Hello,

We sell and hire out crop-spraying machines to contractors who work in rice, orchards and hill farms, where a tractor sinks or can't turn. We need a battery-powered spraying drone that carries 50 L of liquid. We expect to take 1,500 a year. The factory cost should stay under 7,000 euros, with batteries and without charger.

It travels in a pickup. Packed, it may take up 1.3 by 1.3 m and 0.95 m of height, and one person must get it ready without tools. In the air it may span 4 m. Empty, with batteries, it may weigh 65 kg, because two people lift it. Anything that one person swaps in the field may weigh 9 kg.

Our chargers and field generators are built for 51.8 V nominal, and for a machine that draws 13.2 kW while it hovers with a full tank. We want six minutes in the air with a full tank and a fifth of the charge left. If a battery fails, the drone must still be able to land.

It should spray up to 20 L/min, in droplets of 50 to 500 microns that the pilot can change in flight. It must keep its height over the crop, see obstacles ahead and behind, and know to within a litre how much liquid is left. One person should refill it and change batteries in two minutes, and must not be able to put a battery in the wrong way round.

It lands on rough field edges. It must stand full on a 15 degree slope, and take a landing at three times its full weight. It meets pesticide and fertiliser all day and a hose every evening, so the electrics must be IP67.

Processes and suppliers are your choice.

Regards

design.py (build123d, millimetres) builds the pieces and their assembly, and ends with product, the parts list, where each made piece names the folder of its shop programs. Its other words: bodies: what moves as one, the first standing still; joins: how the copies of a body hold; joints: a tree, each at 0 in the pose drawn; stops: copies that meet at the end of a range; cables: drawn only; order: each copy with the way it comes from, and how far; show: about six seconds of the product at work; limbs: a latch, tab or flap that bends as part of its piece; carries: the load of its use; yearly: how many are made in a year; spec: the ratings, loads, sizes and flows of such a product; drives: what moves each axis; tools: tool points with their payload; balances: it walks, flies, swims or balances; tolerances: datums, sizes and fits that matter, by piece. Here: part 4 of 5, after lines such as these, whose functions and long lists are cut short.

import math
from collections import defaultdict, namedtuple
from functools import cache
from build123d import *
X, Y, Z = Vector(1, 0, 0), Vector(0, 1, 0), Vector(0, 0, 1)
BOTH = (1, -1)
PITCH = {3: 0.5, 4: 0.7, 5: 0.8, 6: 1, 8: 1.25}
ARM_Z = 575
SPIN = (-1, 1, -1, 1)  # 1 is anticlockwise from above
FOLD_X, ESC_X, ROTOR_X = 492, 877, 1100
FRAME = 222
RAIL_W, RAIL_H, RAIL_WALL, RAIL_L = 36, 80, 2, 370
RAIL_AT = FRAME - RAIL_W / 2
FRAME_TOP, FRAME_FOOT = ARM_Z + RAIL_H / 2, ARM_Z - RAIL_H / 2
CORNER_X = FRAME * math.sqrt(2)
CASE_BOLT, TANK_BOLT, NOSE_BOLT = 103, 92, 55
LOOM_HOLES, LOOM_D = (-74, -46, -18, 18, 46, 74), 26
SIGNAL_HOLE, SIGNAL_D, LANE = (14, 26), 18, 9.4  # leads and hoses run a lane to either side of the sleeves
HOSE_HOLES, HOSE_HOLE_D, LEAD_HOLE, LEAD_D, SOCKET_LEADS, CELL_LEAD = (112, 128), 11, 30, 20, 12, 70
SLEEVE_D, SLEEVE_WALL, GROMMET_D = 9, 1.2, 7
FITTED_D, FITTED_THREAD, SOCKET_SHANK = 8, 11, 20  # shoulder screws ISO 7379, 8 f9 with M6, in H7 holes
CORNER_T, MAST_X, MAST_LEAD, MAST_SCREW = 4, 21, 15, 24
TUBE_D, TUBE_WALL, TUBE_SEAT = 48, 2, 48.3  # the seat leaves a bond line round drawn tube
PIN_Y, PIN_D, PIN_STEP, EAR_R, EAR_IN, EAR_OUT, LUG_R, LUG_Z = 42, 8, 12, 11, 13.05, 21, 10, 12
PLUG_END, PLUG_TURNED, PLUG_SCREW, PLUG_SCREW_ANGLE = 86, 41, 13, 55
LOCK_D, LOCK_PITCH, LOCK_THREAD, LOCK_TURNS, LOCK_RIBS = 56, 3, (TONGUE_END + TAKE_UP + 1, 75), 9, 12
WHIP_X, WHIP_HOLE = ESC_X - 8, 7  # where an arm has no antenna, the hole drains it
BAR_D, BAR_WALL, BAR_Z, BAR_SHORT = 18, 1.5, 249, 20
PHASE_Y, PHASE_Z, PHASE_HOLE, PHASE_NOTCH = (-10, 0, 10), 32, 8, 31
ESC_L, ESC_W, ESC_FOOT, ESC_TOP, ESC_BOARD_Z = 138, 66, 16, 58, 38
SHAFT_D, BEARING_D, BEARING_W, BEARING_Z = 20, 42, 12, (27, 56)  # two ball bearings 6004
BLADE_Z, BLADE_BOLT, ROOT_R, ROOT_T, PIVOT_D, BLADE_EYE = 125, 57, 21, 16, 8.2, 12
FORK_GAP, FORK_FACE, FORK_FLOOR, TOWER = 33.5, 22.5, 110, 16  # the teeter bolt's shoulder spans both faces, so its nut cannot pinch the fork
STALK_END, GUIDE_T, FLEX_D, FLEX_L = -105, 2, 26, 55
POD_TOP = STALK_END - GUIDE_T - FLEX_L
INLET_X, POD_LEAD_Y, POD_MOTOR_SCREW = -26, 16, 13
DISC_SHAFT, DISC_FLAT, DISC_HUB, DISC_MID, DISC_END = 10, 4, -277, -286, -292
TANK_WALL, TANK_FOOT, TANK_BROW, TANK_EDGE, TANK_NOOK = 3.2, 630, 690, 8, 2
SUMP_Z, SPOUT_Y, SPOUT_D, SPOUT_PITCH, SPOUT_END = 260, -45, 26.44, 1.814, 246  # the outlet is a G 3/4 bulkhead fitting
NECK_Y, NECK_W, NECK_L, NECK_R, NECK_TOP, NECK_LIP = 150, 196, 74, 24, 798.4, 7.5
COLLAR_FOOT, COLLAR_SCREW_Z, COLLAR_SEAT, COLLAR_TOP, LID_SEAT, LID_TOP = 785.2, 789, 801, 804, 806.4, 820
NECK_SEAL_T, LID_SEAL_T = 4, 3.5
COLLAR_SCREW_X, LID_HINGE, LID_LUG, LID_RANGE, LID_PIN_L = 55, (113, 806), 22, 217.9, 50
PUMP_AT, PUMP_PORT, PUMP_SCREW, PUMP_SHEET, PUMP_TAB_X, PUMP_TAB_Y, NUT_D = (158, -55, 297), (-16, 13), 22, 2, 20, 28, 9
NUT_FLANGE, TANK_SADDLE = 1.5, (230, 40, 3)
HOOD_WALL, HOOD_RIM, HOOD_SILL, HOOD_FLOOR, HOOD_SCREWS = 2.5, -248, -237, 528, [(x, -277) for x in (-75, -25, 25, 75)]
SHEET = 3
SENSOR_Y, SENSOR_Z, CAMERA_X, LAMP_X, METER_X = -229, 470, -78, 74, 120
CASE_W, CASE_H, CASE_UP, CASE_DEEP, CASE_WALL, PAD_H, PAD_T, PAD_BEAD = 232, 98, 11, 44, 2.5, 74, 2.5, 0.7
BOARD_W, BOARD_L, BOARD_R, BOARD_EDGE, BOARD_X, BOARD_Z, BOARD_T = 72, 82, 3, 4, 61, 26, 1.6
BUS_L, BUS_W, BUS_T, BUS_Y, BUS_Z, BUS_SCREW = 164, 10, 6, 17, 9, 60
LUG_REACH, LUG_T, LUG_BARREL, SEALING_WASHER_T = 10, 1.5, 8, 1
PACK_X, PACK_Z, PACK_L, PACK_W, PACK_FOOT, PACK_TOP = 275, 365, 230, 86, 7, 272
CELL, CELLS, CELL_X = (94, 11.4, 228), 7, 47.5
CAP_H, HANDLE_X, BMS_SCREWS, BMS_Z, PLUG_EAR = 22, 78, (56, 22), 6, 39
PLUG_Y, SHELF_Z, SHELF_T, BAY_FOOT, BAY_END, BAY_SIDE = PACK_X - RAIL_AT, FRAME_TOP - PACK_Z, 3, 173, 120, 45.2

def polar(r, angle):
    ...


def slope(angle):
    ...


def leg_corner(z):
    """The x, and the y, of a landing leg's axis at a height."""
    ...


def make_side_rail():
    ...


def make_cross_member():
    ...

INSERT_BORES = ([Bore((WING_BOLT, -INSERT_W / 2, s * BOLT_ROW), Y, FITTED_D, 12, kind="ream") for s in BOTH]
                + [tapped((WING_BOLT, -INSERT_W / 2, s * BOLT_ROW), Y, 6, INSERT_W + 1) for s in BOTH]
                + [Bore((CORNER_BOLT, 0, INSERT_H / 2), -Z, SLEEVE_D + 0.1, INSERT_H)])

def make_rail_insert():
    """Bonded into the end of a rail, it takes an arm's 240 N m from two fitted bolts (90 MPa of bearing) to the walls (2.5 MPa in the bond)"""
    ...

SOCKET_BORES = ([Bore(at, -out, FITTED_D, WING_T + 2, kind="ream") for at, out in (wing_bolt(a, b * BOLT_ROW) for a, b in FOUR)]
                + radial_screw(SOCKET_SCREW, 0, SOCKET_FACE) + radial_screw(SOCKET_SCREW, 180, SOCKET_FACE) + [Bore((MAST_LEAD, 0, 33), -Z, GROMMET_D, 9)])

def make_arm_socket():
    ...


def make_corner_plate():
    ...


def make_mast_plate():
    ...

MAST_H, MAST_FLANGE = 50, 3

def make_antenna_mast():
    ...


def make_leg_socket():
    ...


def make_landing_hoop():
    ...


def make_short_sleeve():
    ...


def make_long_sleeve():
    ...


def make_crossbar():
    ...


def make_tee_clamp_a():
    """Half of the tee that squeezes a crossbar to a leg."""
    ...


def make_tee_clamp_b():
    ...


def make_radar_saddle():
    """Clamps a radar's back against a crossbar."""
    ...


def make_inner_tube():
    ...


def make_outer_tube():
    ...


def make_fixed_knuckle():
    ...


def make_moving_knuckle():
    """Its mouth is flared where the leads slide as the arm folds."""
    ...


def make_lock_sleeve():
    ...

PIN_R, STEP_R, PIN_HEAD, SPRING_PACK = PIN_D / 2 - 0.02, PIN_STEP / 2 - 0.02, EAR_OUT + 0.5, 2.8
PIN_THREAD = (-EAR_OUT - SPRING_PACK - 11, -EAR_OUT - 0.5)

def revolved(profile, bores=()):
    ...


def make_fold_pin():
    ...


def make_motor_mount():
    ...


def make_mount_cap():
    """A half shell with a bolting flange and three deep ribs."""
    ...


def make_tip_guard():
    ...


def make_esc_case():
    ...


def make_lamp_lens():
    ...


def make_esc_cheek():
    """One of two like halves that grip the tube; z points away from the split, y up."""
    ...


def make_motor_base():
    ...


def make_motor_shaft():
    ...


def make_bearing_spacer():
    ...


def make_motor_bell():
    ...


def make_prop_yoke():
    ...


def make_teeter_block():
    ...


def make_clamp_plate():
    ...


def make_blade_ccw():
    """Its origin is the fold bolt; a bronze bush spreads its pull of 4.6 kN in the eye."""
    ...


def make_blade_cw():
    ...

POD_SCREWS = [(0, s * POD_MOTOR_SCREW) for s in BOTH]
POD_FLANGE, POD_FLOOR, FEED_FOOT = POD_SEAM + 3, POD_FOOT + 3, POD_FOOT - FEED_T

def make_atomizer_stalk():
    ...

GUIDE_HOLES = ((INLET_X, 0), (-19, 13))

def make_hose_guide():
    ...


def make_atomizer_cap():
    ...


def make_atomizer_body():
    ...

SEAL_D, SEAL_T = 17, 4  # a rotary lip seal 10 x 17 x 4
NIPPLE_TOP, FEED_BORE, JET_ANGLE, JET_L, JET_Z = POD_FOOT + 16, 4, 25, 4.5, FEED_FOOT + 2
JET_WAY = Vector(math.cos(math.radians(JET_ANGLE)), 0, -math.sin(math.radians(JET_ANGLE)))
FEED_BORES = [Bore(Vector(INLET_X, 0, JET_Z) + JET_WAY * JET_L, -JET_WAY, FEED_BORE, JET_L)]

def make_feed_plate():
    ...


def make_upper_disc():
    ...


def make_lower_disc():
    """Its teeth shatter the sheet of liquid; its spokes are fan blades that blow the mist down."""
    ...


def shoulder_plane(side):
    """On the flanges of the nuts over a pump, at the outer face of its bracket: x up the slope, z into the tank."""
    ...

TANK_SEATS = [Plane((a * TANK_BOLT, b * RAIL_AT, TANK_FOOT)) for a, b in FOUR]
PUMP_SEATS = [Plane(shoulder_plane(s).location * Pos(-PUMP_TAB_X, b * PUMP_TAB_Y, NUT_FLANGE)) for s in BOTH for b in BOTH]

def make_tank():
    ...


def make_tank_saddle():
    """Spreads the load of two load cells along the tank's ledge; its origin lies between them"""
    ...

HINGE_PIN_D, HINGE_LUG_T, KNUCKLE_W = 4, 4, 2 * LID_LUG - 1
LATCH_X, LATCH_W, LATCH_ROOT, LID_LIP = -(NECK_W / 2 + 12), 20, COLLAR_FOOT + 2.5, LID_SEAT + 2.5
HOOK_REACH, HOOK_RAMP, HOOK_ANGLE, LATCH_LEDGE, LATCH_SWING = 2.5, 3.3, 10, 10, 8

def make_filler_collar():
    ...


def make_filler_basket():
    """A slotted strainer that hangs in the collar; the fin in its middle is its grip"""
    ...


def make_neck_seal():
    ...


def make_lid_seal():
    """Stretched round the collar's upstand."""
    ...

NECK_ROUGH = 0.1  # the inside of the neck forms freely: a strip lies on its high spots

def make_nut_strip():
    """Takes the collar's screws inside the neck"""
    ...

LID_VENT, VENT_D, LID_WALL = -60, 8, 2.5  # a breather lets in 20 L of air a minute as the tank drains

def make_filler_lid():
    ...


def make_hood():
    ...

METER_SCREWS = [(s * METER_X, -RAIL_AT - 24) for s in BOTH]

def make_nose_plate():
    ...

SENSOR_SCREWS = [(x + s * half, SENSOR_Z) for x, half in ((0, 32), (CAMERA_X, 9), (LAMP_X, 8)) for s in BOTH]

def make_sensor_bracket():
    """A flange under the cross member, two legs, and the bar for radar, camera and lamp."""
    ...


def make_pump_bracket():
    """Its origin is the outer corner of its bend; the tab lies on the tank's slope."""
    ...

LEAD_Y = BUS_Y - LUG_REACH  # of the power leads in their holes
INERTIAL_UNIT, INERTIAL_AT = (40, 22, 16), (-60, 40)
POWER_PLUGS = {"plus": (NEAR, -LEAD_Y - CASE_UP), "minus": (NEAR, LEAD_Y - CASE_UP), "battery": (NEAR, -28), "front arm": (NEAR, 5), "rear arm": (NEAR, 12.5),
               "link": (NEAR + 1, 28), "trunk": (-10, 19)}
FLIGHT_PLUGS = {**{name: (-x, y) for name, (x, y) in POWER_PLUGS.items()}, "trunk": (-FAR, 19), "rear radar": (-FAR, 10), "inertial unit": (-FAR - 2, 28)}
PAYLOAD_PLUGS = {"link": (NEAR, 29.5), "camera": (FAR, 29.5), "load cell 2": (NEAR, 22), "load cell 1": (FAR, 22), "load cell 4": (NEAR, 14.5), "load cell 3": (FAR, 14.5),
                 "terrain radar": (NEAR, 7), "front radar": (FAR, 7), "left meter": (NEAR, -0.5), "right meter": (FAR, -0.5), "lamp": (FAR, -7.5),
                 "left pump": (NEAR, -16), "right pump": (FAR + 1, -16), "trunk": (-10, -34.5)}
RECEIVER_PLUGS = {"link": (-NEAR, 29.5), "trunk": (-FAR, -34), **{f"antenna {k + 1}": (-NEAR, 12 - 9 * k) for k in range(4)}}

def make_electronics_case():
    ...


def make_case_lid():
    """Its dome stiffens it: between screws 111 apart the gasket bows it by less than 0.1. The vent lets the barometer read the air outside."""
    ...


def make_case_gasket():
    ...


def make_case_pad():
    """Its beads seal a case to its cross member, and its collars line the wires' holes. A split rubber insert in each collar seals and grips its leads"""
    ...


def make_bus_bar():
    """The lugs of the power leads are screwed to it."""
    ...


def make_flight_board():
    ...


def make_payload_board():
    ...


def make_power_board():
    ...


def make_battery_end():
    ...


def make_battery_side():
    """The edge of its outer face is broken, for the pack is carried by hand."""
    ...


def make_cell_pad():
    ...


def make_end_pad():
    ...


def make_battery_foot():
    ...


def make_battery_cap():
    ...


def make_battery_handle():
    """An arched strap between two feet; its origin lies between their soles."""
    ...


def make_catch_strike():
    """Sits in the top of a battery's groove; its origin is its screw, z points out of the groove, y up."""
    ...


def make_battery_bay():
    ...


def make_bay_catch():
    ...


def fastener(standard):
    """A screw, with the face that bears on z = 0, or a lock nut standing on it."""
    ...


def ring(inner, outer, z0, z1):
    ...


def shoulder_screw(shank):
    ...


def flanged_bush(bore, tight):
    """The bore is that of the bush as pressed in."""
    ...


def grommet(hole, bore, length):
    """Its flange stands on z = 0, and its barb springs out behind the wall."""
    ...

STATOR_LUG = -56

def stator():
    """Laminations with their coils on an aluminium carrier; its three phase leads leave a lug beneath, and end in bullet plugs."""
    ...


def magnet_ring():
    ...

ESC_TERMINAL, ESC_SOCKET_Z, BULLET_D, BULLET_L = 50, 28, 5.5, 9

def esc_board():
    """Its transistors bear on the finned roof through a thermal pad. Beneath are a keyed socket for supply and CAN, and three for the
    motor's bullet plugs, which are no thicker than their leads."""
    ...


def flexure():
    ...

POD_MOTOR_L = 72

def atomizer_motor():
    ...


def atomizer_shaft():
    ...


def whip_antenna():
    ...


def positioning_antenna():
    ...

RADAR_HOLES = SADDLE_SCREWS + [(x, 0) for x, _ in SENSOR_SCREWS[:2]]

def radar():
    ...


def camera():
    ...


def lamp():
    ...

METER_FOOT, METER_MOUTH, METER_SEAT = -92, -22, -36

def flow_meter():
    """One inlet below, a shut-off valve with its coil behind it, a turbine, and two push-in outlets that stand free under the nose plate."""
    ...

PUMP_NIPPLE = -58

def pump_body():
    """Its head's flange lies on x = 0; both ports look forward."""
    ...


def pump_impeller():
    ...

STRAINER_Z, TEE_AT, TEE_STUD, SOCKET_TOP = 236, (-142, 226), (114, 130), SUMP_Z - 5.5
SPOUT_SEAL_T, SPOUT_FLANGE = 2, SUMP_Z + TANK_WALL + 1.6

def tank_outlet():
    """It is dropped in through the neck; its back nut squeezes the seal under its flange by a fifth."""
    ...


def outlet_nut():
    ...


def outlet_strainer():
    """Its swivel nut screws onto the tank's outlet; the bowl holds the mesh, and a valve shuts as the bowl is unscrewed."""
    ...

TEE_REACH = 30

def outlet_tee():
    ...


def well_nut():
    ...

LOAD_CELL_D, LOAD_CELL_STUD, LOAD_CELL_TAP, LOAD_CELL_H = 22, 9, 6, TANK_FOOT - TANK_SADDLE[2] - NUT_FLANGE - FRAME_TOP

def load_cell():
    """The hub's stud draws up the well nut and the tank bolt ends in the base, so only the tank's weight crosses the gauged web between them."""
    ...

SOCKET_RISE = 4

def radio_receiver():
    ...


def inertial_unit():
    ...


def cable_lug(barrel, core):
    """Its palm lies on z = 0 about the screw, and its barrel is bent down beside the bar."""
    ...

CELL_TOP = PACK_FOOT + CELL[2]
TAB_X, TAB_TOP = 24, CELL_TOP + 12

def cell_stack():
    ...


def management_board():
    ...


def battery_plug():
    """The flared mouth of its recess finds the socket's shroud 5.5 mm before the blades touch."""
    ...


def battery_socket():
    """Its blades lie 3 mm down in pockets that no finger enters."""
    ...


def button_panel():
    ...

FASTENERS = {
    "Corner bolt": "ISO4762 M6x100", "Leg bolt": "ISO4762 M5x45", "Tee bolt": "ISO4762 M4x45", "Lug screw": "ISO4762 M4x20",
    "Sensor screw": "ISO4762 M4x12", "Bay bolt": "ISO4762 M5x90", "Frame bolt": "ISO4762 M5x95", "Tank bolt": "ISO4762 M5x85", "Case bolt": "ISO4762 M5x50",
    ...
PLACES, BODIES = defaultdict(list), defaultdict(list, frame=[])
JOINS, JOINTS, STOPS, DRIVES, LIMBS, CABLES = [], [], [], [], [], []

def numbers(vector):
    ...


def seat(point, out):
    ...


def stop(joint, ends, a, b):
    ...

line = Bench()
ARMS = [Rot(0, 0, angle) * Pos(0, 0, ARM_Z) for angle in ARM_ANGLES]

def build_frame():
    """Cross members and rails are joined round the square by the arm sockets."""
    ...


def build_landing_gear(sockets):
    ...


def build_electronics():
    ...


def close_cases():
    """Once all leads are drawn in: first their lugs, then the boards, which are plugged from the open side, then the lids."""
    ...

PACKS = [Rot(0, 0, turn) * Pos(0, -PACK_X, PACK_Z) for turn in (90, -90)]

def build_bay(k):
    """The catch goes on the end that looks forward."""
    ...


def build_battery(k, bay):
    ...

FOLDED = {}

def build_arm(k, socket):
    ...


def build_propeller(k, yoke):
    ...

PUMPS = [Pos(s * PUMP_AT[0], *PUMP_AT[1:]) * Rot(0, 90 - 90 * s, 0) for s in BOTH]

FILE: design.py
def build_tank():
    bench = line.aside()
    tank = bench.fit("Tank")
    bench.fit_all("Tank saddle", [Rot(0, 0, turn) * Pos(0, RAIL_AT, TANK_FOOT - TANK_SADDLE[2]) for turn in (0, 180)], -Z)
    for plane in [p.offset(-TANK_SADDLE[2]) for p in TANK_SEATS] + PUMP_SEATS:
        JOINS.append([bench.fit("Well nut", plane.location, -plane.z_dir), tank, "press"])
    bench.fit_all("Load cell", [Pos(p.origin.X, p.origin.Y, FRAME_TOP) for p in TANK_SEATS], -Z)
    for k, (s, place) in enumerate(zip(BOTH, PUMPS)):
        slant, name = shoulder_plane(s), f"pump {k + 1}"
        bench.fit("Pump bracket", Pos(slant.origin) * Rot(0, 0, 90 - 90 * s), -Z)
        bench.screw("Pump bracket screw", [p.origin - p.z_dir * (NUT_FLANGE + PUMP_SHEET) for p in PUMP_SEATS[2 * k:2 * k + 2]], -slant.z_dir)
        pump = bench.at(place)
        drive = [pump.name("Pump", Location()), pump.name("Pump impeller", Location(), name)]
        bench.step(drive, -Z, 70)
        pump.screw("Button screw M4x8", [(PUMP_SHEET, b * PUMP_SCREW, 0) for b in BOTH], X)
        DRIVES.append({"joint": pump.hinge(name, "frame", (0, 0, 0), X), "by": drive, "rated": 0.11, "peak": 0.18, "speed": 12000 * 6})
    spout, sealed = bench.at(Pos(0, SPOUT_Y, 0)), bench.aside(Pos(0, SPOUT_Y, 0))
    sealed.fit("Tank outlet")
    sealed.fit("Spout seal", Pos(0, 0, (SUMP_Z + TANK_WALL + SPOUT_FLANGE - SPOUT_SEAL_T) / 2), -Z, 30)
    bench.steps += [{"group": "spout", "steps": sealed.steps}, {"put": ["@spout"], "path": [[0, 0, 220], [0, NECK_Y - SPOUT_Y - 8, 0], [0, 0, 360]]}]
    spout.fit("Outlet nut", way=-Z, travel=20)
    bench.fit("Outlet strainer", way=-Z, travel=30)
    bench.fit("Outlet tee", way=-Y)
    neck = bench.at(Pos(0, NECK_Y, 0))
    neck.fit("Neck seal", Pos(0, 0, COLLAR_SEAT - NECK_SEAL_T), Z)
    collar = neck.fit("Filler collar", way=Z)
    for s in BOTH:
        strip = neck.name("Nut strip", Plane((0, s * (NECK_L / 2 - TANK_WALL - NECK_ROUGH), COLLAR_SCREW_Z), x_dir=X, z_dir=-Y * s).location)
        neck.steps.append({"put": [strip], "path": [[0, -s * 20, 0], [0, 0, 40]]})
        neck.screw("Collar screw", [(a * COLLAR_SCREW_X, s * (NECK_L / 2 + 3), COLLAR_SCREW_Z) for a in BOTH], Y * s)
    JOINS.append([neck.fit("Filler basket", way=Z, travel=60), collar, "rests"])
    JOINS.append([neck.fit("Lid seal", Pos(0, 0, COLLAR_TOP), Z), collar, "press"])
    lid = neck.fit("Filler lid", way=Z, body="lid")
    JOINS.append([neck.fit("Breather", Pos(LID_VENT, 0, LID_TOP), Z, body="lid"), lid, "snap"])
    JOINS.append([neck.fit("Lid pin", seat((LID_HINGE[0], -LID_PIN_L / 2, LID_HINGE[1]), Y), Y, 60), collar, "press"])
    neck.hinge("lid", "frame", (LID_HINGE[0], 0, LID_HINGE[1]), Y, range=[0, LID_RANGE], after={"lid latch": LATCH_SWING}, holds_by=[collar, lid])
    stop("lid", [LID_RANGE], lid, tank)
    LIMBS.append({"name": "lid latch", "of": collar, "box": [[LATCH_X - 3 - LATCH_LEDGE, -LATCH_W / 2 - 0.5, LATCH_ROOT + 0.1], [LATCH_X + 3, LATCH_W / 2 + 0.5, LID_TOP + 3]],
                  "at": [LATCH_X - 1.2, 0, LATCH_ROOT], "axis": [0, -1, 0], "range": [0, LATCH_SWING]})
    line.join_group("tank", bench, Z, 430)
    line.screw("Tank bolt", [(p.origin.X, p.origin.Y, FRAME_FOOT) for p in TANK_SEATS], -Z)
    return tank


arm_sockets = build_frame()
build_landing_gear(arm_sockets)
build_electronics()
bays = [build_bay(k) for k in (0, 1)]
yokes = [build_arm(k, socket) for k, socket in enumerate(arm_sockets)]
tank_copy = build_tank()
close_cases()
line.fit("Hood", way=-Y, travel=120)
line.screw("Hood screw", [(x, y, HOOD_FLOOR - (y + 3 + 292) * slope(0.6)) for x, y in HOOD_SCREWS], -Z)
for k, yoke in enumerate(yokes):
    build_propeller(k, yoke)
for k, bay in enumerate(bays):
    build_battery(k, bay)


# ======== Cables and hoses
# Ear clips hold the hoses on their barbs (the meters' outlets grip theirs), and cable ties each lead where it leaves its case
# Each arm's loom runs in a braided sleeve from its socket to past the fold
RED, DARK, ORANGE, CLEAR_HOSE = "#a81d16 plastic", "black rubber", "#c86a1c plastic", "#d6d6d0 plastic"
BEND = 3.4  # radius of a bend, in diameters
INNER_LANE, OUTER_LANE = RAIL_AT - LANE, RAIL_AT + LANE
FRONT, REAR = -1, 1
LOOM_R, SLACK_START, SLACK_END, SLACK_TURNS = 12.5, FOLD_X + 40, FOLD_X + 320, 3


def rounded(corners, d):
    """Places and headings along a run whose corners are bent."""
    given = [Vector(p) for p in corners]
    corners = [given[0], *(b for a, b, c in zip(given, given[1:], given[2:]) if (b - a).get_angle(c - b) > 0.2), given[-1]]
    legs = [b - a for a, b in zip(corners, corners[1:])]
    angles = [0, *(math.radians(a.get_angle(b)) for a, b in zip(legs, legs[1:])), 0]
    wanted = [BEND * d * math.tan(angle / 2) for angle in angles]
    share = [min(1, 0.99 * leg.length / (a + b + 1e-9)) for leg, a, b in zip(legs, wanted, wanted[1:])]
    run = [(corners[0], legs[0].normalized())]
    for k, angle in enumerate(angles[1:-1], 1):
        ahead, r = legs[k - 1].normalized(), BEND * d * min(share[k - 1:k + 1])
        inward = ahead.cross(legs[k]).cross(ahead).normalized()
        start, steps = corners[k] - ahead * (r * math.tan(angle / 2)), math.ceil(angle / 0.55)
        for a in (angle * j / steps for j in range(steps + 1)):
            run.append((start + ahead * (r * math.sin(a)) + inward * (r - r * math.cos(a)), ahead * math.cos(a) + inward * math.sin(a)))
    return run + [(corners[-1], legs[-1].normalized())]


def through(bench, run):
    return [[bench.body, bench.point(place), bench.way(heading)] for place, heading in run]


def lay(d, finish, *corners, bench=line):
    CABLES.append({"d": d, "finish": finish, "through": through(bench, rounded(corners, d))})


def in_tube(x, angle):
    return Vector(x, *polar(LOOM_R, angle))


def slack(angle):
    """The loom lies in a loose twist, which gives up the length that the fold takes."""
    def place(t, ease=0.15):
        share = (max(t - ease, 0) + (min(t, ease) ** 2 - max(t - 1 + ease, 0) ** 2) / (2 * ease)) / (1 - ease)
        return in_tube(SLACK_START + t * (SLACK_END - SLACK_START), angle + 360 * SLACK_TURNS * share)

    steps = 10 * SLACK_TURNS
    return [(place(j / steps), place(j / steps + 1e-3) - place(j / steps - 1e-3)) for j in range(1, steps)]


def lay_to_arm(k, d, finish, angle, in_frame, on_arm):
    """From the frame, through socket, tube and fold, to the tip of arm k; angle is its place round the tube's axis."""
    root, arm = line.at(ARMS[k]), line.at(ARMS[k], f"arm {k + 1}")
    lead_in = [root.point(in_tube(x, angle)) for x in (CORNER_X + 35, FOLD_X - 60)]
    run = through(line, rounded([*in_frame, *lead_in], d)) + through(arm, slack(angle) + rounded([in_tube(SLACK_END, angle), *on_arm], d))
    CABLES.append({"d": d, "finish": finish, "through": run})


def framed(sx, *corners):
    """Corners on the right-hand side, with heights from the arms' axis, for either side."""
    return [(sx * x, y, ARM_Z + z) for x, y, z in corners]


def in_case(case, x, y, z):
    return x, case * (FRAME + PAD_T + z), ARM_Z - case * y


def on_board(sx, plug):
    return sx * BOARD_X + plug[0], CASE_UP + plug[1]


def looped(case, d, start, plug, rise=0):
    """The corners of the loop in which a lead goes over from the aisle and down into its socket."""
    top = CASE_DEEP + 1.5 * d
    return [in_case(case, *start, top), in_case(case, *plug, top), in_case(case, *plug, BOARD_Z + BOARD_T + rise)]


def from_rear(sx, d, hole, name):
    """From a socket of the power board (right) or the flight board (left) to the cross member."""
    return looped(REAR, d, (sx * hole[0], hole[1]), on_board(sx, (POWER_PLUGS if sx > 0 else FLIGHT_PLUGS)[name]))[::-1]


def from_lug(sx, x, level):
    return in_case(REAR, sx * x, -level * LEAD_Y, BUS_Z + BUS_T - LUG_BARREL)


def wire_arm(k, sx, front):
    """Power and CAN from the rear case, the hose from a flow meter, and what the controller feeds."""
    tip, inner, outer = line.at(ARMS[k] * Pos(ROTOR_X, 0, 0), f"arm {k + 1}"), INNER_LANE + 1.6, OUTER_LANE - 1.6
    for d, finish, level, angle, hole in ((6.5, RED, 1, 50, (2, 5)), (6.5, DARK, -1, 130, (2, -5)), (3.5, DARK, 0, 90, (-6, 0))):
        x, z = LOOM_HOLES[3 if front else 5] if level else LOOM_HOLES[3] + (-7 if front else 3), level * LEAD_Y
        start = [from_lug(sx, x, level)] if level else from_rear(sx, d, (x, 0), "front arm" if front else "rear arm")
        if front:
            run = [(x, inner, z), (x + 42, inner, level * 15), (inner, inner, level * 15), (inner, -inner, level * 15)]
        else:
            run = [(x, outer, z), (outer, outer, z)]
        lay_to_arm(k, d, finish, angle, start + framed(sx, *run), [(ESC_X + hole[0], hole[1], 4), (ESC_X + hole[0], hole[1], ESC_SOCKET_Z)])
    outlet = (x := HOSE_HOLES[front], -OUTER_LANE, METER_SEAT - SHEET - RAIL_H / 2)
    if front:
        run = [outlet, (x, -OUTER_LANE, -8), (OUTER_LANE, -OUTER_LANE, -8)]
    else:
        run = [outlet, (x, -OUTER_LANE, 1), (outer, -OUTER_LANE, 1), (OUTER_LANE, -110, 1), (OUTER_LANE, -50, -16), (OUTER_LANE, 90, -16), (OUTER_LANE, 125, -14), (OUTER_LANE, OUTER_LANE, -14)]
    down = [(ROTOR_X - 50, 0, -LOOM_R), (ROTOR_X + INLET_X, 0, -70), (ROTOR_X + INLET_X, 0, NIPPLE_TOP)]
    lay_to_arm(k, 8, CLEAR_HOSE, 270, framed(sx, *run), down)
    for y, finish in zip(PHASE_Y, (RED, DARK, ORANGE)):
        lay(6, finish, (ESC_X + ESC_TERMINAL - ROTOR_X, y, PHASE_Z), (STATOR_LUG, y, PHASE_Z), bench=tip)
    x, cap = ESC_X + 8.5 - ROTOR_X, polar(POD_LEAD_Y, 150)
    lay(3, DARK, (x, 0, ESC_BOARD_Z), (x, 0, 10), (-45, 10, 4), (-26, 13, -60), (*GUIDE_HOLES[1], STALK_END + 14), (*GUIDE_HOLES[1], STALK_END - 14),
        (*cap, POD_TOP + 14), (*cap, POD_FLOOR + POD_MOTOR_L), bench=tip)


def wire_battery(k, sx):
    socket = RAIL_H / 2 + SHELF_T
    for finish, level in ((RED, 1), (DARK, -1)):
        x, y, z = LOOM_HOLES[4], level * sx * SOCKET_LEADS, level * LEAD_Y
        lay(9.5, finish, from_lug(sx, x, level), *framed(sx, (x - 4, INNER_LANE, z), (OUTER_LANE, INNER_LANE, z), (OUTER_LANE, y, z), (RAIL_AT + 1, y, socket)))
    x, z = SIGNAL_HOLE[0] + 2, SIGNAL_HOLE[1] + 2
    lay(3, DARK, *from_rear(sx, 3, (x, -z), "battery"), *framed(sx, (x, INNER_LANE, z), (75, INNER_LANE, 36), (INNER_LANE, INNER_LANE, 36), (INNER_LANE, 80, 36),
        (INNER_LANE, 45, 22), (RAIL_AT - 6.5, SOCKET_LEADS, 22), (RAIL_AT - 6.5, SOCKET_LEADS, socket)))
    pack, tab, under = line.at(PACKS[k], f"battery {k + 1}"), CELL_X + TAB_X, PACK_TOP + BMS_Z
    plug = PLUG_Y - 10
    lay(3, RED, (tab, 0, TAB_TOP), (tab, 0, PACK_TOP - 8), (SOCKET_LEADS + 8, 24, PACK_TOP + 2.5), (SOCKET_LEADS, plug, PACK_TOP + 4), bench=pack)
    lay(3, DARK, (-tab, 0, TAB_TOP), (-tab, 0, TAB_TOP + 10), (-45, 0, under), bench=pack)
    lay(3, DARK, (-SOCKET_LEADS, BMS_SCREWS[1] + 5, under + 4), (-SOCKET_LEADS, plug, under + 4), bench=pack)
    lay(3, ORANGE, *[(s * (CELL_X - TAB_X), 0, TAB_TOP + rise) for s, rise in ((1, 0), (1, 12), (-1, 12), (-1, 0))], bench=pack)
    for s in BOTH:
        lay(3, CLEAR_HOSE, (s * CELL_X, -14, CELL_TOP), (s * CELL_X, -14, under), bench=pack)
    lay(2, DARK, (0, BMS_SCREWS[1] + 5, under + 4), (0, plug, under + 4), bench=pack)
    lay(1, ORANGE, (0, 16, under + BOARD_T), (0, 16, PACK_TOP + CAP_H), bench=pack)


def to_front(d, hole, name, aside=0):
    x, y = on_board(1, PAYLOAD_PLUGS[name])
    return looped(FRONT, d, hole, (x + aside, y))


def to_receiver(d, hole, name):
    return looped(FRONT, d, hole, on_board(-1, RECEIVER_PLUGS[name]), SOCKET_RISE)


def to_payload(d, floor, hole, *plug):
    """The last corners of a lead that comes up through the floor of the front cross member to its socket."""
    return [(*floor, FRAME_FOOT - 22), (*floor, FRAME_FOOT + 6), (hole[0], floor[1], ARM_Z + hole[1]), *to_front(d, hole, *plug)]


def wire_body():
    x, z = SIGNAL_HOLE
    for finish, pole, y in ((RED, "plus", -LEAD_Y), (DARK, "minus", LEAD_Y)):
        lay(3, finish, in_case(REAR, 0, y, BUS_Z + BUS_T + LUG_T + LUG_BARREL), *looped(REAR, 3, (0, y), on_board(1, POWER_PLUGS[pole])))
    for case, right, left, rise in ((REAR, POWER_PLUGS, FLIGHT_PLUGS, 0), (FRONT, PAYLOAD_PLUGS, RECEIVER_PLUGS, SOCKET_RISE)):
        start = on_board(1, right["link"])
        lay(3, DARK, in_case(case, *start, BOARD_Z + BOARD_T), *looped(case, 3, start, on_board(-1, left["link"]), rise))
    y, level = INERTIAL_AT[1] + 3, CASE_WALL + INERTIAL_UNIT[2] / 2
    lay(2.5, DARK, in_case(REAR, INERTIAL_AT[0] + INERTIAL_UNIT[0] / 2, y, level), in_case(REAR, -x, y, level), *looped(REAR, 2.5, (-x, y), on_board(-1, FLIGHT_PLUGS["inertial unit"])))
    for s, side, weighing in ((1, "right", 1), (-1, "left", 2)):
        d = 6 if s > 0 else 4
        trunk = [(75, INNER_LANE, -33.5), (INNER_LANE + 1.8, INNER_LANE + 1.8, -33.5)]
        home = to_front(d, (x, 3 - z), "trunk") if s > 0 else to_receiver(d, (-x, 3 - z), "trunk")
        lay(d, DARK, *from_rear(s, d, (x - 3, z + 2), "trunk"), *framed(s, (x - 3, INNER_LANE, -z - 2), *trunk, *[(a, -b, c) for a, b, c in trunk[::-1]], (x, -INNER_LANE, 3 - z)), *home)
        cell = [(TANK_BOLT - LOAD_CELL_D / 2, RAIL_AT, RAIL_H / 2 + 5), (CELL_LEAD, RAIL_AT, RAIL_H / 2 + 5), (CELL_LEAD, RAIL_AT, 16)]
        lay(2.5, DARK, *framed(s, *[(a, -b, c) for a, b, c in cell], (CELL_LEAD - 18, -OUTER_LANE, 16), (x + 3, -OUTER_LANE, 24)), *to_front(2.5, (s * (x + 3), 24), f"load cell {weighing}"))
        lay(2.5, DARK, *framed(s, *cell, (CELL_LEAD + 17, OUTER_LANE, 16), (110, OUTER_LANE, 16), (130, OUTER_LANE, 33), (INNER_LANE, OUTER_LANE, 33), (INNER_LANE, -INNER_LANE, 33),
                               (45, -INNER_LANE, 33), (x - 2, -INNER_LANE, z + 2)), *to_front(2.5, (s * (x - 2), z + 2), f"load cell {weighing + 2}"))
        pump = Vector(s * (PUMP_AT[0] - 14), PUMP_AT[1] + PUMP_NIPPLE, PUMP_AT[2])
        lay(4, DARK, (s * (PUMP_AT[0] - 5), PUMP_AT[1] - 35, PUMP_AT[2] + 18), (s * (PUMP_AT[0] - 5), -108, PUMP_AT[2] + 18), (s * 172, -132, 350), (s * 170, -134, 495),
            (s * 135, -186, FRAME_FOOT - 22), *to_payload(4, (s * (LEAD_HOLE + 3), -RAIL_AT + 5), (s * 20, -6), f"{side} pump"))
        meter = (s * (METER_X - 15), -RAIL_AT, FRAME_FOOT - SHEET - 42)
        lay(3, DARK, meter, (s * 85, -RAIL_AT, meter[2]), (s * 65, -RAIL_AT - 1, FRAME_FOOT - 22), *to_payload(3, (s * (LEAD_HOLE + 6), -RAIL_AT - 1), (s * 21, 2), f"{side} meter"))
        inlet, outlet = (Vector(s * (PUMP_AT[0] + PUMP_PORT[0]), pump.Y, pump.Z + b * PUMP_PORT[1]) for b in (-1, 1))
        lay(12, CLEAR_HOSE, (s * TEE_REACH, *TEE_AT), (s * 85, *TEE_AT), (s * 152, -176, 274), inlet)
        lay(12, CLEAR_HOSE, outlet, outlet - Y * 18, (s * 112, -RAIL_AT, 300), (s * METER_X, -RAIL_AT, 400), (s * METER_X, -RAIL_AT, FRAME_FOOT - SHEET + METER_FOOT))
    lay(4, DARK, (LEAD_HOLE, SENSOR_Y, SENSOR_Z + 18), (LEAD_HOLE - 4, -RAIL_AT - 1, SENSOR_Z + 18), *to_payload(4, (LEAD_HOLE - 4, -RAIL_AT - 1), (14, 7), "front radar")[1:])
    for name, at, top, s in (("camera", CAMERA_X, 18, -1), ("lamp", LAMP_X, 11, 1)):
        lay(3, DARK, (at, SENSOR_Y - 10, SENSOR_Z + top), (at, SENSOR_Y - 10, SENSOR_Z + 38), *to_payload(3, (s * (LEAD_HOLE + 1), -RAIL_AT - 6), (s * 16, -1), name))
    bar, side = leg_corner(BAR_Z), BAR_Z - BAR_D / 2 - 10
    lay(6, DARK, (-46, -bar + 18, side), (-76, -bar + 18, side), (-52, -235, 275), (-66, -232, 380), (-100, -218, 435), (-98, -200, 490), (-45, -200, 495),
        *to_payload(6, (-LEAD_HOLE + 4, -RAIL_AT), (-15, 6), "terrain radar", -2.6))
    leg = [(60 - bar, bar, BAR_Z + 12), *((22 - leg_corner(h), leg_corner(h) - 8, h) for h in (BAR_Z + 42, 460)), (-160, RAIL_AT - 16, FRAME_FOOT - 30)]
    rising = framed(-1, (LEAD_HOLE, RAIL_AT, -RAIL_H / 2 - 22), (LEAD_HOLE, RAIL_AT, -z), (x + 3, OUTER_LANE + 4, -z))
    lay(4, DARK, (-46, bar + 18, BAR_Z + 12), (-90, bar + 14, BAR_Z + 12), *leg, *rising, *from_rear(-1, 4, (x + 3, z), "rear radar")[::-1])
    lay(3, DARK, (-46, -bar, side), (-66, -bar + 14, side), (-80, -bar + 14, BAR_Z + 12), (-110, -bar, BAR_Z + 12), *[(a, -b, c) for a, b, c in leg], (-60, -188, FRAME_FOOT - 30),
        *to_payload(3, (-LEAD_HOLE, -RAIL_AT + 7), (-11, 0), "terrain radar", 2.6))


def wire_antennas():
    def home(number, z):
        return [(-9, -OUTER_LANE + 4, ARM_Z + z), *to_receiver(2.5, (-9, z), f"antenna {number}")]

    for k, sx in enumerate((-1, 1)):
        mast = line.at(ARMS[k] * Pos(CORNER_X, 0, 0))
        down = [(MAST_X, 0, RAIL_H / 2 + CORNER_T + MAST_H - 10), (MAST_X, 0, RAIL_H / 2 + 30), (MAST_LEAD, 0, RAIL_H / 2 + 16), (MAST_LEAD, 0, 16.5)]
        lay(2.5, DARK, *map(mast.point, down), *framed(sx, (OUTER_LANE, -OUTER_LANE, 14 + sx * 2), (125, -OUTER_LANE, 14 + sx * 2)), *home(k + 1, 4 + sx * 1.5))
    for k, run in ((0, framed(-1, (125, -OUTER_LANE, 8), (OUTER_LANE, -OUTER_LANE, 8))), (2, framed(1, (125, -OUTER_LANE, 9), (RAIL_AT + 6, -OUTER_LANE, 9), (INNER_LANE, -165, 6), (INNER_LANE, INNER_LANE, 6)))):
        lay_to_arm(k, 2.5, DARK, 215, [*home(3 + k // 2, -2 - 1.5 * k)[::-1], *run], [(WHIP_X - 16, -9, -15), (WHIP_X, -2, 4.5 - TUBE_D / 2)])


for k, (sx, front) in enumerate(((-1, True), (1, True), (1, False), (-1, False))):
    wire_arm(k, sx, front)
for k, sx in enumerate(BOTH):
    wire_battery(k, sx)
wire_body()
wire_antennas()


def copies(piece, shape=None):
    shape = shape or fastener(FASTENERS[piece])
    return [place * shape for place in PLACES[piece]]


if __name__ == "__main__":
    assembly = Compound(children=[
        *copies("Side rail", make_side_rail()),  # Side rail
        *copies("Cross member", make_cross_member()),  # Cross member
        *copies("Arm socket", make_arm_socket()),  # Arm socket
        *copies("Rail insert", make_rail_insert()),  # Rail insert
        *copies("Corner plate", make_corner_plate()),  # Corner plate
        *copies("Mast plate", make_mast_plate()),  # Mast plate
        *copies("Short sleeve", make_short_sleeve()),  # Short sleeve
        *copies("Long sleeve", make_long_sleeve()),  # Long sleeve
        *copies("Antenna mast", make_antenna_mast()),  # Antenna mast
        *copies("Leg socket", make_leg_socket()),  # Leg socket
        *copies("Landing hoop", make_landing_hoop()),  # Landing hoop
        *copies("Crossbar", make_crossbar()),  # Crossbar
        *copies("Tee clamp A", make_tee_clamp_a()),  # Tee clamp A
        *copies("Tee clamp B", make_tee_clamp_b()),  # Tee clamp B
        *copies("Radar saddle", make_radar_saddle()),  # Radar saddle
        *copies("Inner tube", make_inner_tube()),  # Inner tube
        *copies("Outer tube", make_outer_tube()),  # Outer tube
        *copies("Fixed knuckle", make_fixed_knuckle()),  # Fixed knuckle
        *copies("Moving knuckle", make_moving_knuckle()),  # Moving knuckle
        *copies("Lock sleeve", make_lock_sleeve()),  # Lock sleeve
        *copies("Fold pin", make_fold_pin()),  # Fold pin
        *copies("Motor mount", make_motor_mount()),  # Motor mount
        *copies("Mount cap", make_mount_cap()),  # Mount cap
        *copies("Tip guard", make_tip_guard()),  # Tip guard
        *copies("ESC case", make_esc_case()),  # ESC case
        *copies("ESC cheek", make_esc_cheek()),  # ESC cheek
        *copies("Lamp lens", make_lamp_lens()),  # Lamp lens
        *copies("Motor base", make_motor_base()),  # Motor base
        *copies("Motor shaft", make_motor_shaft()),  # Motor shaft
        *copies("Bearing spacer", make_bearing_spacer()),  # Bearing spacer
        *copies("Motor bell", make_motor_bell()),  # Motor bell
        *copies("Prop yoke", make_prop_yoke()),  # Prop yoke
        *copies("Teeter block", make_teeter_block()),  # Teeter block
        *copies("Clamp plate", make_clamp_plate()),  # Clamp plate
        *copies("Blade CCW", make_blade_ccw()),  # Blade CCW
        *copies("Blade CW", make_blade_cw()),  # Blade CW
        *copies("Atomizer stalk", make_atomizer_stalk()),  # Atomizer stalk
        *copies("Hose guide", make_hose_guide()),  # Hose guide
        *copies("Atomizer cap", make_atomizer_cap()),  # Atomizer cap
        *copies("Atomizer body", make_atomizer_body()),  # Atomizer body
        *copies("Feed plate", make_feed_plate()),  # Feed plate
        *copies("Upper disc", make_upper_disc()),  # Upper disc
        *copies("Lower disc", make_lower_disc()),  # Lower disc
        *copies("Tank", make_tank()),  # Tank
        *copies("Filler collar", make_filler_collar()),  # Filler collar
        *copies("Filler basket", make_filler_basket()),  # Filler basket
        *copies("Neck seal", make_neck_seal()),  # Neck seal
        *copies("Nut strip", make_nut_strip()),  # Nut strip
        *copies("Tank saddle", make_tank_saddle()),  # Tank saddle
        *copies("Lid seal", make_lid_seal()),  # Lid seal
        *copies("Filler lid", make_filler_lid()),  # Filler lid
        *copies("Hood", make_hood()),  # Hood
        *copies("Nose plate", make_nose_plate()),  # Nose plate
        *copies("Sensor bracket", make_sensor_bracket()),  # Sensor bracket
        *copies("Pump bracket", make_pump_bracket()),  # Pump bracket
        *copies("Electronics case", make_electronics_case()),  # Electronics case
        *copies("Case lid", make_case_lid()),  # Case lid
        *copies("Case gasket", make_case_gasket()),  # Case gasket
        *copies("Case pad", make_case_pad()),  # Case pad
        *copies("Bus bar", make_bus_bar()),  # Bus bar
        *copies("Flight board", make_flight_board()),  # Flight board
        *copies("Payload board", make_payload_board()),  # Payload board
        *copies("Power board", make_power_board()),  # Power board
        *copies("Battery end", make_battery_end()),  # Battery end
        *copies("Battery side", make_battery_side()),  # Battery side
        *copies("Cell pad", make_cell_pad()),  # Cell pad
        *copies("End pad", make_end_pad()),  # End pad
        *copies("Battery foot", make_battery_foot()),  # Battery foot
        *copies("Battery cap", make_battery_cap()),  # Battery cap
        *copies("Battery handle", make_battery_handle()),  # Battery handle
        *copies("Catch strike", make_catch_strike()),  # Catch strike
        *copies("Battery bay", make_battery_bay()),  # Battery bay
        *copies("Bay catch", make_bay_catch()),  # Bay catch
        *copies("Fold bush", flanged_bush(8.02, 0.04)),  # Fold bush
        *copies("Teeter bush", flanged_bush(8.05, 0.08)),  # Teeter bush
        *copies("Blade bush", ring(8.1, BLADE_EYE + 0.08, 0.1 - ROOT_T / 2, ROOT_T / 2 - 0.1)),  # Blade bush
        *copies("Disc spring", ring(8.2, 16, 0, SPRING_PACK)),  # Disc spring
        *copies("Power grommet", grommet(LEAD_D, 17, RAIL_WALL)),  # Power grommet
        *copies("Hose grommet", grommet(HOSE_HOLE_D, 8.4, SHEET + RAIL_WALL)),  # Hose grommet
        *copies("Lead grommet", grommet(LEAD_D, 17.6, 2 * SHEET + RAIL_WALL)),  # Lead grommet
        *copies("Rear grommet", grommet(LEAD_D, 8, RAIL_WALL)),  # Rear grommet
        *copies("Small grommet", grommet(GROMMET_D, 4.2, RAIL_WALL)),  # Small grommet
        *copies("Mast grommet", grommet(GROMMET_D, 4.2, 18.5)),  # Mast grommet
        *copies("Phase grommet", grommet(PHASE_HOLE, 6.2, 4)),  # Phase grommet
        *copies("Breather", grommet(VENT_D, 5.5, LID_WALL)),  # Breather
        *copies("Bearing outer ring", ring(27, BEARING_D, 0, BEARING_W)),  # Bearing outer ring
        *copies("Bearing inner ring", ring(SHAFT_D, 27, 0, BEARING_W)),  # Bearing inner ring
        *copies("Stator", stator()),  # Stator
        *copies("Magnet ring", magnet_ring()),  # Magnet ring
        *copies("Shaft washer", ring(8.4, 24, 0, 2)),  # Shaft washer
        *copies("ESC board", esc_board()),  # ESC board
        *copies("Blade washer", ring(8.4, 2 * ROOT_R - 4, 0, 1)),  # Blade washer
        *copies("Flexure", flexure()),  # Flexure
        *copies("Atomizer motor", atomizer_motor()),  # Atomizer motor
        *copies("Atomizer shaft", atomizer_shaft()),  # Atomizer shaft
        *copies("Shaft seal", ring(DISC_SHAFT, SEAL_D + 0.3, 0, SEAL_T)),  # Shaft seal
        *copies("Disc washer", ring(4.3, 12, 0, 1)),  # Disc washer
        *copies("Whip antenna", whip_antenna()),  # Whip antenna
        *copies("Positioning antenna", positioning_antenna()),  # Positioning antenna
        *copies("Radar", radar()),  # Radar
        *copies("Camera", camera()),  # Camera
        *copies("Lamp", lamp()),  # Lamp
        *copies("Flow meter", flow_meter()),  # Flow meter
        *copies("Pump", pump_body()),  # Pump
        *copies("Pump impeller", pump_impeller()),  # Pump impeller
        *copies("Outlet strainer", outlet_strainer()),  # Outlet strainer
        *copies("Outlet tee", outlet_tee()),  # Outlet tee
        *copies("Tank outlet", tank_outlet()),  # Tank outlet
        *copies("Outlet nut", outlet_nut()),  # Outlet nut
        *copies("Spout seal", ring(SPOUT_D, 39, 0, SPOUT_SEAL_T)),  # Spout seal
        *copies("Well nut", well_nut()),  # Well nut
        *copies("Load cell", load_cell()),  # Load cell
        *copies("Lid pin", revolved([(0, 0), (1.6, 0), (2, 0.4), (2, LID_PIN_L - 0.4), (1.6, LID_PIN_L), (0, LID_PIN_L)])),  # Lid pin
        *copies("Inertial unit", inertial_unit()),  # Inertial unit
        *copies("Battery lug", cable_lug(9.4, 7)),  # Battery lug
        *copies("Arm lug", cable_lug(6.4, 4.5)),  # Arm lug
        *copies("Feed lug", cable_lug(4, 2.3)),  # Feed lug
        *copies("Case vent", grommet(VENT_D, 4, CASE_WALL)),  # Case vent
        *copies("Blanking plug", grommet(LOOM_D - 2, 0, CASE_WALL + PAD_T + RAIL_WALL + 0.5)),  # Blanking plug
        *copies("Sealing washer", ring(5.3, 10, 0, SEALING_WASHER_T)),  # Sealing washer
        *copies("Terminal screw"),  # Terminal screw
        *copies("Radio receiver", radio_receiver()),  # Radio receiver
        *copies("Cell stack", cell_stack()),  # Cell stack
        *copies("Management board", management_board()),  # Management board
        *copies("Battery plug", battery_plug()),  # Battery plug
        *copies("Battery socket", battery_socket()),  # Battery socket
        *copies("Button panel", button_panel()),  # Button panel
        *copies("Socket bolt", shoulder_screw(SOCKET_SHANK)),  # Socket bolt
        *copies("Corner bolt"),  # Corner bolt
        *copies("Leg bolt"),  # Leg bolt
        *copies("Tee bolt"),  # Tee bolt
        *copies("Lug screw"),  # Lug screw
        *copies("Sensor screw"),  # Sensor screw
        *copies("Bay bolt"),  # Bay bolt
        *copies("Frame bolt"),  # Frame bolt
        *copies("Tank bolt"),  # Tank bolt
        *copies("Case bolt"),  # Case bolt
        *copies("Button screw M4x6"),  # Button screw M4x6
        *copies("Button screw M4x8"),  # Button screw M4x8
        *copies("Guard screw"),  # Guard screw
        *copies("Clocking screw"),  # Clocking screw
        *copies("Clamp screw"),  # Clamp screw
        *copies("Cap screw M5x14"),  # Cap screw M5x14
        *copies("Motor screw"),  # Motor screw
        *copies("Stator screw"),  # Stator screw
        *copies("Shaft screw"),  # Shaft screw
        *copies("Teeter bolt", shoulder_screw(2 * FORK_FACE)),  # Teeter bolt
        *copies("Block bolt"),  # Block bolt
        *copies("Blade bolt"),  # Blade bolt
        *copies("Flexure screw"),  # Flexure screw
        *copies("Cap screw M3x6"),  # Cap screw M3x6
        *copies("Cap screw M3x10"),  # Cap screw M3x10
        *copies("Catch screw"),  # Catch screw
        *copies("Button screw M3x6"),  # Button screw M3x6
        *copies("Pump bracket screw"),  # Pump bracket screw
        *copies("Hood screw"),  # Hood screw
        *copies("Collar screw"),  # Collar screw
        *copies("Handle screw"),  # Handle screw
        *copies("Tapping screw 2.9"),  # Tapping screw 2.9
        *copies("Tapping screw 3.5"),  # Tapping screw 3.5
        *copies("Tapping screw 4.2"),  # Tapping screw 4.2
        *copies("Lock nut M3"),  # Lock nut M3
        *copies("Lock nut M4"),  # Lock nut M4
        *copies("Lock nut M5"),  # Lock nut M5
        *copies("Lock nut M6"),  # Lock nut M6
        *copies("Lock nut M8"),  # Lock nut M8
    ])

ANODISED, COATED, BLACK, BRONZE, TAUPE = "#1c1c1e anodised aluminium", "#19191b paint", "#1b1b1d plastic", "#6f6158 anodised aluminium", "#9a8c84 plastic"
# The seals' foam is closed-cell EPDM, the tip guard's is polypropylene bead foam
MADE = {
    "Side rail": ("aluminium 6063-T6", ANODISED),
    "Cross member": ("aluminium 6063-T6", ANODISED),
    "Arm socket": ("aluminium A380", COATED),
    "Rail insert": ("aluminium 6063-T6", "aluminium"),
    "Corner plate": ("aluminium 6061-T6", ANODISED),
    "Mast plate": ("aluminium 6061-T6", ANODISED),
    "Short sleeve": ("aluminium 6061-T6", "aluminium"),

    "Long sleeve": ("aluminium 6061-T6", "aluminium"),
    "Antenna mast": ("PA6-GF30", BLACK),
    "Leg socket": ("aluminium A380", COATED),
    "Landing hoop": ("aluminium 6061-T6", COATED),
    "Crossbar": ("aluminium 6061-T6", ANODISED),
    "Tee clamp A": ("PA6-GF30", BLACK),
    "Tee clamp B": ("PA6-GF30", BLACK),
    "Radar saddle": ("PA6-GF30", BLACK),
    "Inner tube": ("aluminium 6061-T6", ANODISED),
    "Outer tube": ("aluminium 6061-T6", ANODISED),
    "Fixed knuckle": ("aluminium A380", COATED),
    "Moving knuckle": ("aluminium A380", COATED),
    "Lock sleeve": ("aluminium A380", COATED),
    "Fold pin": ("stainless steel 303", "stainless steel"),
    "Motor mount": ("aluminium A380", COATED),
    "Mount cap": ("aluminium A380", COATED),
    "Tip guard": ("foam", "#66666a plastic"),
    "ESC case": ("aluminium A380", COATED),
    "ESC cheek": ("PA6-GF30", BLACK),
    "Lamp lens": ("PC", "#c8c8cc plastic"),
    "Motor base": ("aluminium 6061-T6", ANODISED),
    "Motor shaft": ("stainless steel 420", "stainless steel"),
    "Bearing spacer": ("aluminium 6061-T6", "aluminium"),
    "Motor bell": ("aluminium A380", COATED),
    "Prop yoke": ("aluminium A380", COATED),
    "Teeter block": ("aluminium 6061-T6", ANODISED),
    "Clamp plate": ("aluminium 7075-T6", ANODISED),
    "Blade CCW": ("PA6-GF30", "#3a3a3c plastic"),
    "Blade CW": ("PA6-GF30", "#3a3a3c plastic"),
    "Atomizer stalk": ("PA6-GF30", BLACK),
    "Hose guide": ("acetal (POM)", BLACK),
    "Atomizer cap": ("PA6-GF30", BLACK),
    "Atomizer body": ("aluminium A380", COATED),
    "Feed plate": ("acetal (POM)", BLACK),
    "Upper disc": ("acetal (POM)", BLACK),
    "Lower disc": ("acetal (POM)", BLACK),
    "Tank": ("HDPE", "#f2f2f0 plastic"),
    "Filler collar": ("PP", BLACK),
    "Filler basket": ("PP", BLACK),
    "Neck seal": ("foam", "black rubber"),
    "Nut strip": ("stainless steel 316", "stainless steel"),
    "Tank saddle": ("aluminium 6061-T6", ANODISED),
    "Lid seal": ("foam", "black rubber"),
    "Filler lid": ("PP", BLACK),
    "Hood": ("ASA", "#b4b6ba plastic"),
    "Nose plate": ("aluminium 5052-H32", ANODISED),
    "Sensor bracket": ("aluminium 5052-H32", ANODISED),
    "Pump bracket": ("aluminium 5052-H32", ANODISED),
    "Electronics case": ("PC-ABS V0", BLACK),
    "Case lid": ("PC-ABS V0", BLACK),
    "Case gasket": ("foam", "black rubber"),
    "Case pad": ("rubber EPDM", "black rubber"),
    "Bus bar": ("copper", "copper"),
    "Flight board": ("FR4", "green plastic"),
    "Payload board": ("FR4", "green plastic"),
    "Power board": ("FR4", "green plastic"),
    "Battery end": ("aluminium 6063-T6", BRONZE),
    "Battery side": ("aluminium 5052-H32", BRONZE),
    "Cell pad": ("rubber", "grey rubber"),
    "End pad": ("foam", "black rubber"),
    "Battery foot": ("PC-ABS V0", TAUPE),
    "Battery cap": ("PC-ABS V0", TAUPE),
    "Battery handle": ("TPU", BLACK),
    "Catch strike": ("acetal (POM)", BLACK),
    "Battery bay": ("PA6-GF30", BLACK),
    "Bay catch": ("acetal (POM)", BLACK),
}


def thread(male, d, start, end, pitch=None):
    return {"male": male, "d": d, "pitch": pitch or PITCH[d], "from": list(start), "to": list(end)}


def holes(d, points, z0, z1):
    return [thread(False, d, (*p, z0), (*p, z1)) for p in points]


def bought(name, material, finish, grams, threads=None):
    return {"bought": name, "material": material, "finish": finish, "grams": grams, **({"threads": threads} if threads else {})}


def fitted_bolt(shank, grams):
    return bought(f"shoulder screw ISO 7379 {FITTED_D} x {shank:g}, M6, stainless", "stainless steel 304", "stainless steel", grams, [thread(True, 6, (0, 0, -shank), (0, 0, -shank - FITTED_THREAD))])


MOTOR, POD_MOTOR = "frameless outrunner motor 128 x 22, 36 slots 42 poles, 58 rpm/V, 52 V 8000 W peak", "sealed brushless motor 35 x 72 with driver, 52 V 300 W, 10 mm shaft"
PUMP = "brushless motor with driver and magnetically coupled impeller pump, 52 V 160 W, 15 L/min, 2 bar"
TEE_THREAD = [(0, -y, STRAINER_Z + 7) for y in TEE_STUD[::-1]]
PIECES = {
    **{name: {"folder": name.lower().replace(" ", "_"), "material": material, "finish": finish} for name, (material, finish) in MADE.items()},
    **{name: {"bought": standard, "finish": "stainless steel"} for name, standard in FASTENERS.items()},
    "Socket bolt": fitted_bolt(SOCKET_SHANK, 16),
    "Teeter bolt": fitted_bolt(2 * FORK_FACE, 26),
    "Disc spring": bought("three nested disc springs DIN 2093 A 16, stainless, 3 kN as fitted", "stainless spring steel 301", "stainless steel", 3),
    "Lid pin": bought(f"grooved pin ISO 8740 {HINGE_PIN_D} x {LID_PIN_L}, stainless", "stainless steel 303", "stainless steel", 5),
    "Bearing outer ring": {"bought": "BEARING 6004"},
    "Bearing inner ring": {"bought": "BEARING 6004"},
    "Fold bush": bought("flanged solid bronze plain bush 8 x 10 x 10", "phosphor bronze", "bronze", 3.3),
    "Teeter bush": bought("flanged polymer plain bush 8 x 10 x 10, bore E10 once pressed in", "acetal (POM)", BLACK, 0.6),
    "Blade bush": bought("solid bronze plain bush 8 x 12 x 16", "phosphor bronze", "bronze", 9),
    "Power grommet": bought("thin push-in cable grommet for a 20 hole", "rubber EPDM", "black rubber", 0.6),
    "Hose grommet": bought("push-in grommet for an 11 hole", "rubber EPDM", "black rubber", 0.4),
    "Lead grommet": bought("long push-in cable grommet for a 20 hole", "rubber EPDM", "black rubber", 1),
    "Rear grommet": bought("push-in cable grommet for a 20 hole", "rubber EPDM", "black rubber", 1),
    "Small grommet": bought("push-in cable grommet for a 7 hole", "rubber EPDM", "black rubber", 0.2),
    "Mast grommet": bought("long push-in cable grommet for a 7 hole", "rubber EPDM", "black rubber", 0.6),
    "Phase grommet": bought("push-in cable grommet for an 8 hole", "rubber EPDM", "black rubber", 0.2),
    "Breather": bought("push-in duckbill breather for an 8 hole, lets air in from 3 mbar", "rubber FKM", "black rubber", 0.4),
    "Stator": bought(MOTOR, "electrical steel M270-35A", "copper", 1450),
    "Magnet ring": bought(MOTOR, "mild steel S235", "#101012 paint", 640),
    "Shaft washer": bought("large washer 8.4 x 24 x 2, stainless", "stainless steel 304", "stainless steel", 6),
    "Disc washer": bought("large washer 4.3 x 12 x 1, stainless", "stainless steel 304", "stainless steel", 1),
    "Blade washer": bought("PTFE friction washer 8.4 x 38 x 1", "PTFE", BLACK, 2),
    "ESC board": bought("sensorless speed controller board, potted, 14S 120 A, 220 A peak, CAN, with lamps, sealed supply socket and three 5.5 bullet sockets", "FR4", "green paint", 190),
    "Flexure": bought("rubber buffer 26 x 55, M6 female at both ends", "rubber EPDM", "black rubber", 42, holes(6, [(0, 0)], 0, -10) + holes(6, [(0, 0)], -FLEX_L, 10 - FLEX_L)),
    "Atomizer motor": bought(POD_MOTOR, "aluminium 6061-T6", ANODISED, 240, holes(3, POD_SCREWS, POD_FLOOR, POD_FLOOR + 7)),
    "Atomizer shaft": bought(POD_MOTOR, "stainless steel 316", "stainless steel", 55, holes(4, [(0, 0)], DISC_END + 0.3, DISC_END + 12.3)),
    "Shaft seal": bought("rotary lip seal 10 x 17 x 4, FKM", "rubber FKM", "black rubber", 2),
    "Whip antenna": bought("2.4 GHz whip antenna with a snap-in foot for a 7 hole", "TPU", BLACK, 12),
    "Positioning antenna": bought("helical RTK antenna 22 x 48 with M6 stud", "ASA", BLACK, 25, [thread(True, 6, (0, 0, 0), (0, 0, -10))]),
    "Radar": bought("millimetre-wave radar module, sealed, 12 V 4 W, CAN", "PBT-GF30", "#2c2c30 plastic", 160, holes(4, RADAR_HOLES, 0, -10)),
    "Camera": bought("forward camera module, sealed, 12 V 2 W", "aluminium 6061-T6", "#2c2c30 plastic", 55, holes(4, [(x - CAMERA_X, 0) for x, _ in SENSOR_SCREWS[2:4]], 0, -10)),
    "Lamp": bought("LED work lamp, sealed, 12 V 6 W", "aluminium 6061-T6", "#2c2c30 plastic", 40, holes(4, [(x - LAMP_X, 0) for x, _ in SENSOR_SCREWS[4:]], 0, -10)),
    "Flow meter": bought("turbine flow meter 0.5 to 15 L/min, 5 V, with normally closed solenoid valve 12 V 4 W and two push-in outlets for 8 mm tube", "PP", BLACK, 110, holes(4, [(0, METER_SCREWS[0][1] + RAIL_AT)], 0, -7)),
    "Pump": bought(PUMP, "PP-GF30", BLACK, 400, [thread(False, 4, (0, s * PUMP_SCREW, 0), (-7, s * PUMP_SCREW, 0)) for s in BOTH]),
    "Pump impeller": bought(PUMP, "PP-GF30", BLACK, 60),
    "Outlet strainer": bought("suction strainer, 50 mesh stainless, with shut-off valve, sealed G 3/4 swivel nut and M16 x 1.5 outlet", "PP", "#e6e6e2 plastic", 85,
                              [thread(False, 16, *TEE_THREAD, 1.5), thread(False, SPOUT_D, (0, SPOUT_Y, SOCKET_TOP), (0, SPOUT_Y, SPOUT_END), SPOUT_PITCH)]),
    "Tank outlet": bought("bulkhead fitting G 3/4", "PP-GF30", BLACK, 10, [thread(True, SPOUT_D, (0, 0, SPOUT_END), (0, 0, SUMP_Z + 2), SPOUT_PITCH)]),
    "Outlet nut": bought("back nut G 3/4", "PP-GF30", BLACK, 3, [thread(False, SPOUT_D, (0, 0, SUMP_Z - 5), (0, 0, SUMP_Z), SPOUT_PITCH)]),
    "Spout seal": bought("flat seal G 3/4, 39 x 2, FKM", "rubber FKM", "black rubber", 2),
    "Outlet tee": bought("hose tee with sealed M16 x 1.5 swivel stud and two 10 barbs", "PP", BLACK, 20, [thread(True, 16, *TEE_THREAD, 1.5)]),
    "Well nut": bought("sealed blind well nut M5", "brass C360", "black rubber", 4, holes(5, [(0, 0)], -NUT_FLANGE, 11 - NUT_FLANGE)),
    "Load cell": bought("sealed tension and compression load cell 22 x 10.5, 1000 N, 2 mV/V, M5 stud above and M5 thread below", "stainless steel 304", "stainless steel", 25,
                        holes(5, [(0, 0)], 0, LOAD_CELL_TAP) + [thread(True, 5, (0, 0, LOAD_CELL_H), (0, 0, LOAD_CELL_H + LOAD_CELL_STUD))]),
    "Radio receiver": bought("dual-antenna RTK receiver, compass and 2.4 GHz link module, 12 V 5 W", "FR4", "green paint", 60),
    "Inertial unit": bought("inertial module with two sensors on an inner damped mass, CAN, 5 V 0.3 W", "aluminium 6061-T6", ANODISED, 28),
    **{name: bought(f"right-angle crimp lug {size} mm2 for M5, tinned", "copper", "tin", grams) for name, size, grams in (("Battery lug", 25, 4.5), ("Arm lug", 10, 3), ("Feed lug", 2.5, 2))},
    "Blanking plug": bought("push-in blanking plug for a 24 hole", "rubber EPDM", "black rubber", 4),
    "Case vent": bought("push-in membrane vent for an 8 hole, IP67", "rubber EPDM", "black rubber", 0.4),
    "Sealing washer": bought("self-centring bonded sealing washer M5, stainless with an FKM lip", "stainless steel 304", "stainless steel", 0.4),
    "Cell stack": bought("7 lithium polymer pouch cells 3.7 V 20 Ah in series, in a sealed sleeve, tabs welded and potted, with thermistor", "aluminium 1050-H14", "aluminium", 2900),
    "Management board": bought("14S battery protection and balancing board, potted, 300 A and 450 A for 30 s, with 350 A fuse, shunt, CAN, interlock input, pre-charge switch and thermistor inputs", "FR4", "green paint", 130),
    "Battery plug": bought("sealed blade power plug 350 A with signal contacts", "PBT-GF30 V0", "#d06a20 plastic", 70),
    "Battery socket": bought("sealed, shrouded blade power socket 350 A with signal contacts", "PBT-GF30 V0", "#d06a20 plastic", 95),
    "Button panel": bought("membrane power button with five charge lamps", "PET", BLACK, 3),
}
PIECES["Moving knuckle"]["threads"] = [thread(True, LOCK_D, (PLUG_END, 0, 0), (PLUG_TURNED + 5, 0, 0), LOCK_PITCH)]
PIECES["Lock sleeve"]["threads"] = [thread(False, LOCK_D, (LOCK_THREAD[0], 0, 0), (LOCK_THREAD[1], 0, 0), LOCK_PITCH)]
PIECES["Fold pin"]["threads"] = [thread(True, PIN_D, (0, 0, PIN_THREAD[0]), (0, 0, PIN_THREAD[1]))]

SPRAYING = {**{f"rotor {k + 1}": s * 1080 for k, s in enumerate(SPIN)}, **{f"atomizer {k + 1}": -2160 for k in range(4)}, "pump 1": 1440, "pump 2": 1440}
STOWED = {joint: value + SPRAYING.get(joint, 0) for values in FOLDED.values() for joint, value in values.items()}
# Both fitted bolts of a wing must go in: the jigs' hardened bushes hold the reamed holes, and the threads under them, in a close zone; a gauge tries every piece.
FITTED_ZONE = 0.045
TOLERANCES = {piece: {"features": [{"at": numbers(Vector(bore.at) + Vector(bore.along) * bore.depth * 0.6), "d": bore.d, "position": FITTED_ZONE} for bore in bores]}
              for piece, bores in (("Arm socket", SOCKET_BORES[:4]), ("Rail insert", INSERT_BORES[:4]))}
# The liquid's way: from the tank to the tee's barbs; then by hoses, pumps and meters to the four like atomizers, from nipple to jet.
FIRST_TIP = line.at(ARMS[0] * Pos(ROTOR_X, 0, 0))
FLOWS = [{"of": "water", "bar": 0.05, "in": [0, SPOUT_Y, SPOUT_FLANGE + 1], "out": [TEE_REACH - 2, *TEE_AT], "bore": 7},
         {"of": "water", "bar": 0.5, "in": FIRST_TIP.point((INLET_X, 0, NIPPLE_TOP - 1)), "out": FIRST_TIP.point(FEED_BORES[0].at - JET_WAY), "bore": FEED_BORE - 0.5}]

product = {
    "name": "Agricultural spraying drone, 50 L",
    "yearly": 1500,
    "pieces": PIECES,
    "bodies": dict(BODIES),
    "joins": JOINS,
    "joints": JOINTS,
    "stops": STOPS,
    "limbs": LIMBS,
    "drives": DRIVES,
    "tolerances": TOLERANCES,
    "balances": True,
    "tools": [{"on": tank_copy, "at": [0, 0, 560], "payload_kg": 50}],
    "carries": [{"on": [tank_copy], "newtons": 490}],
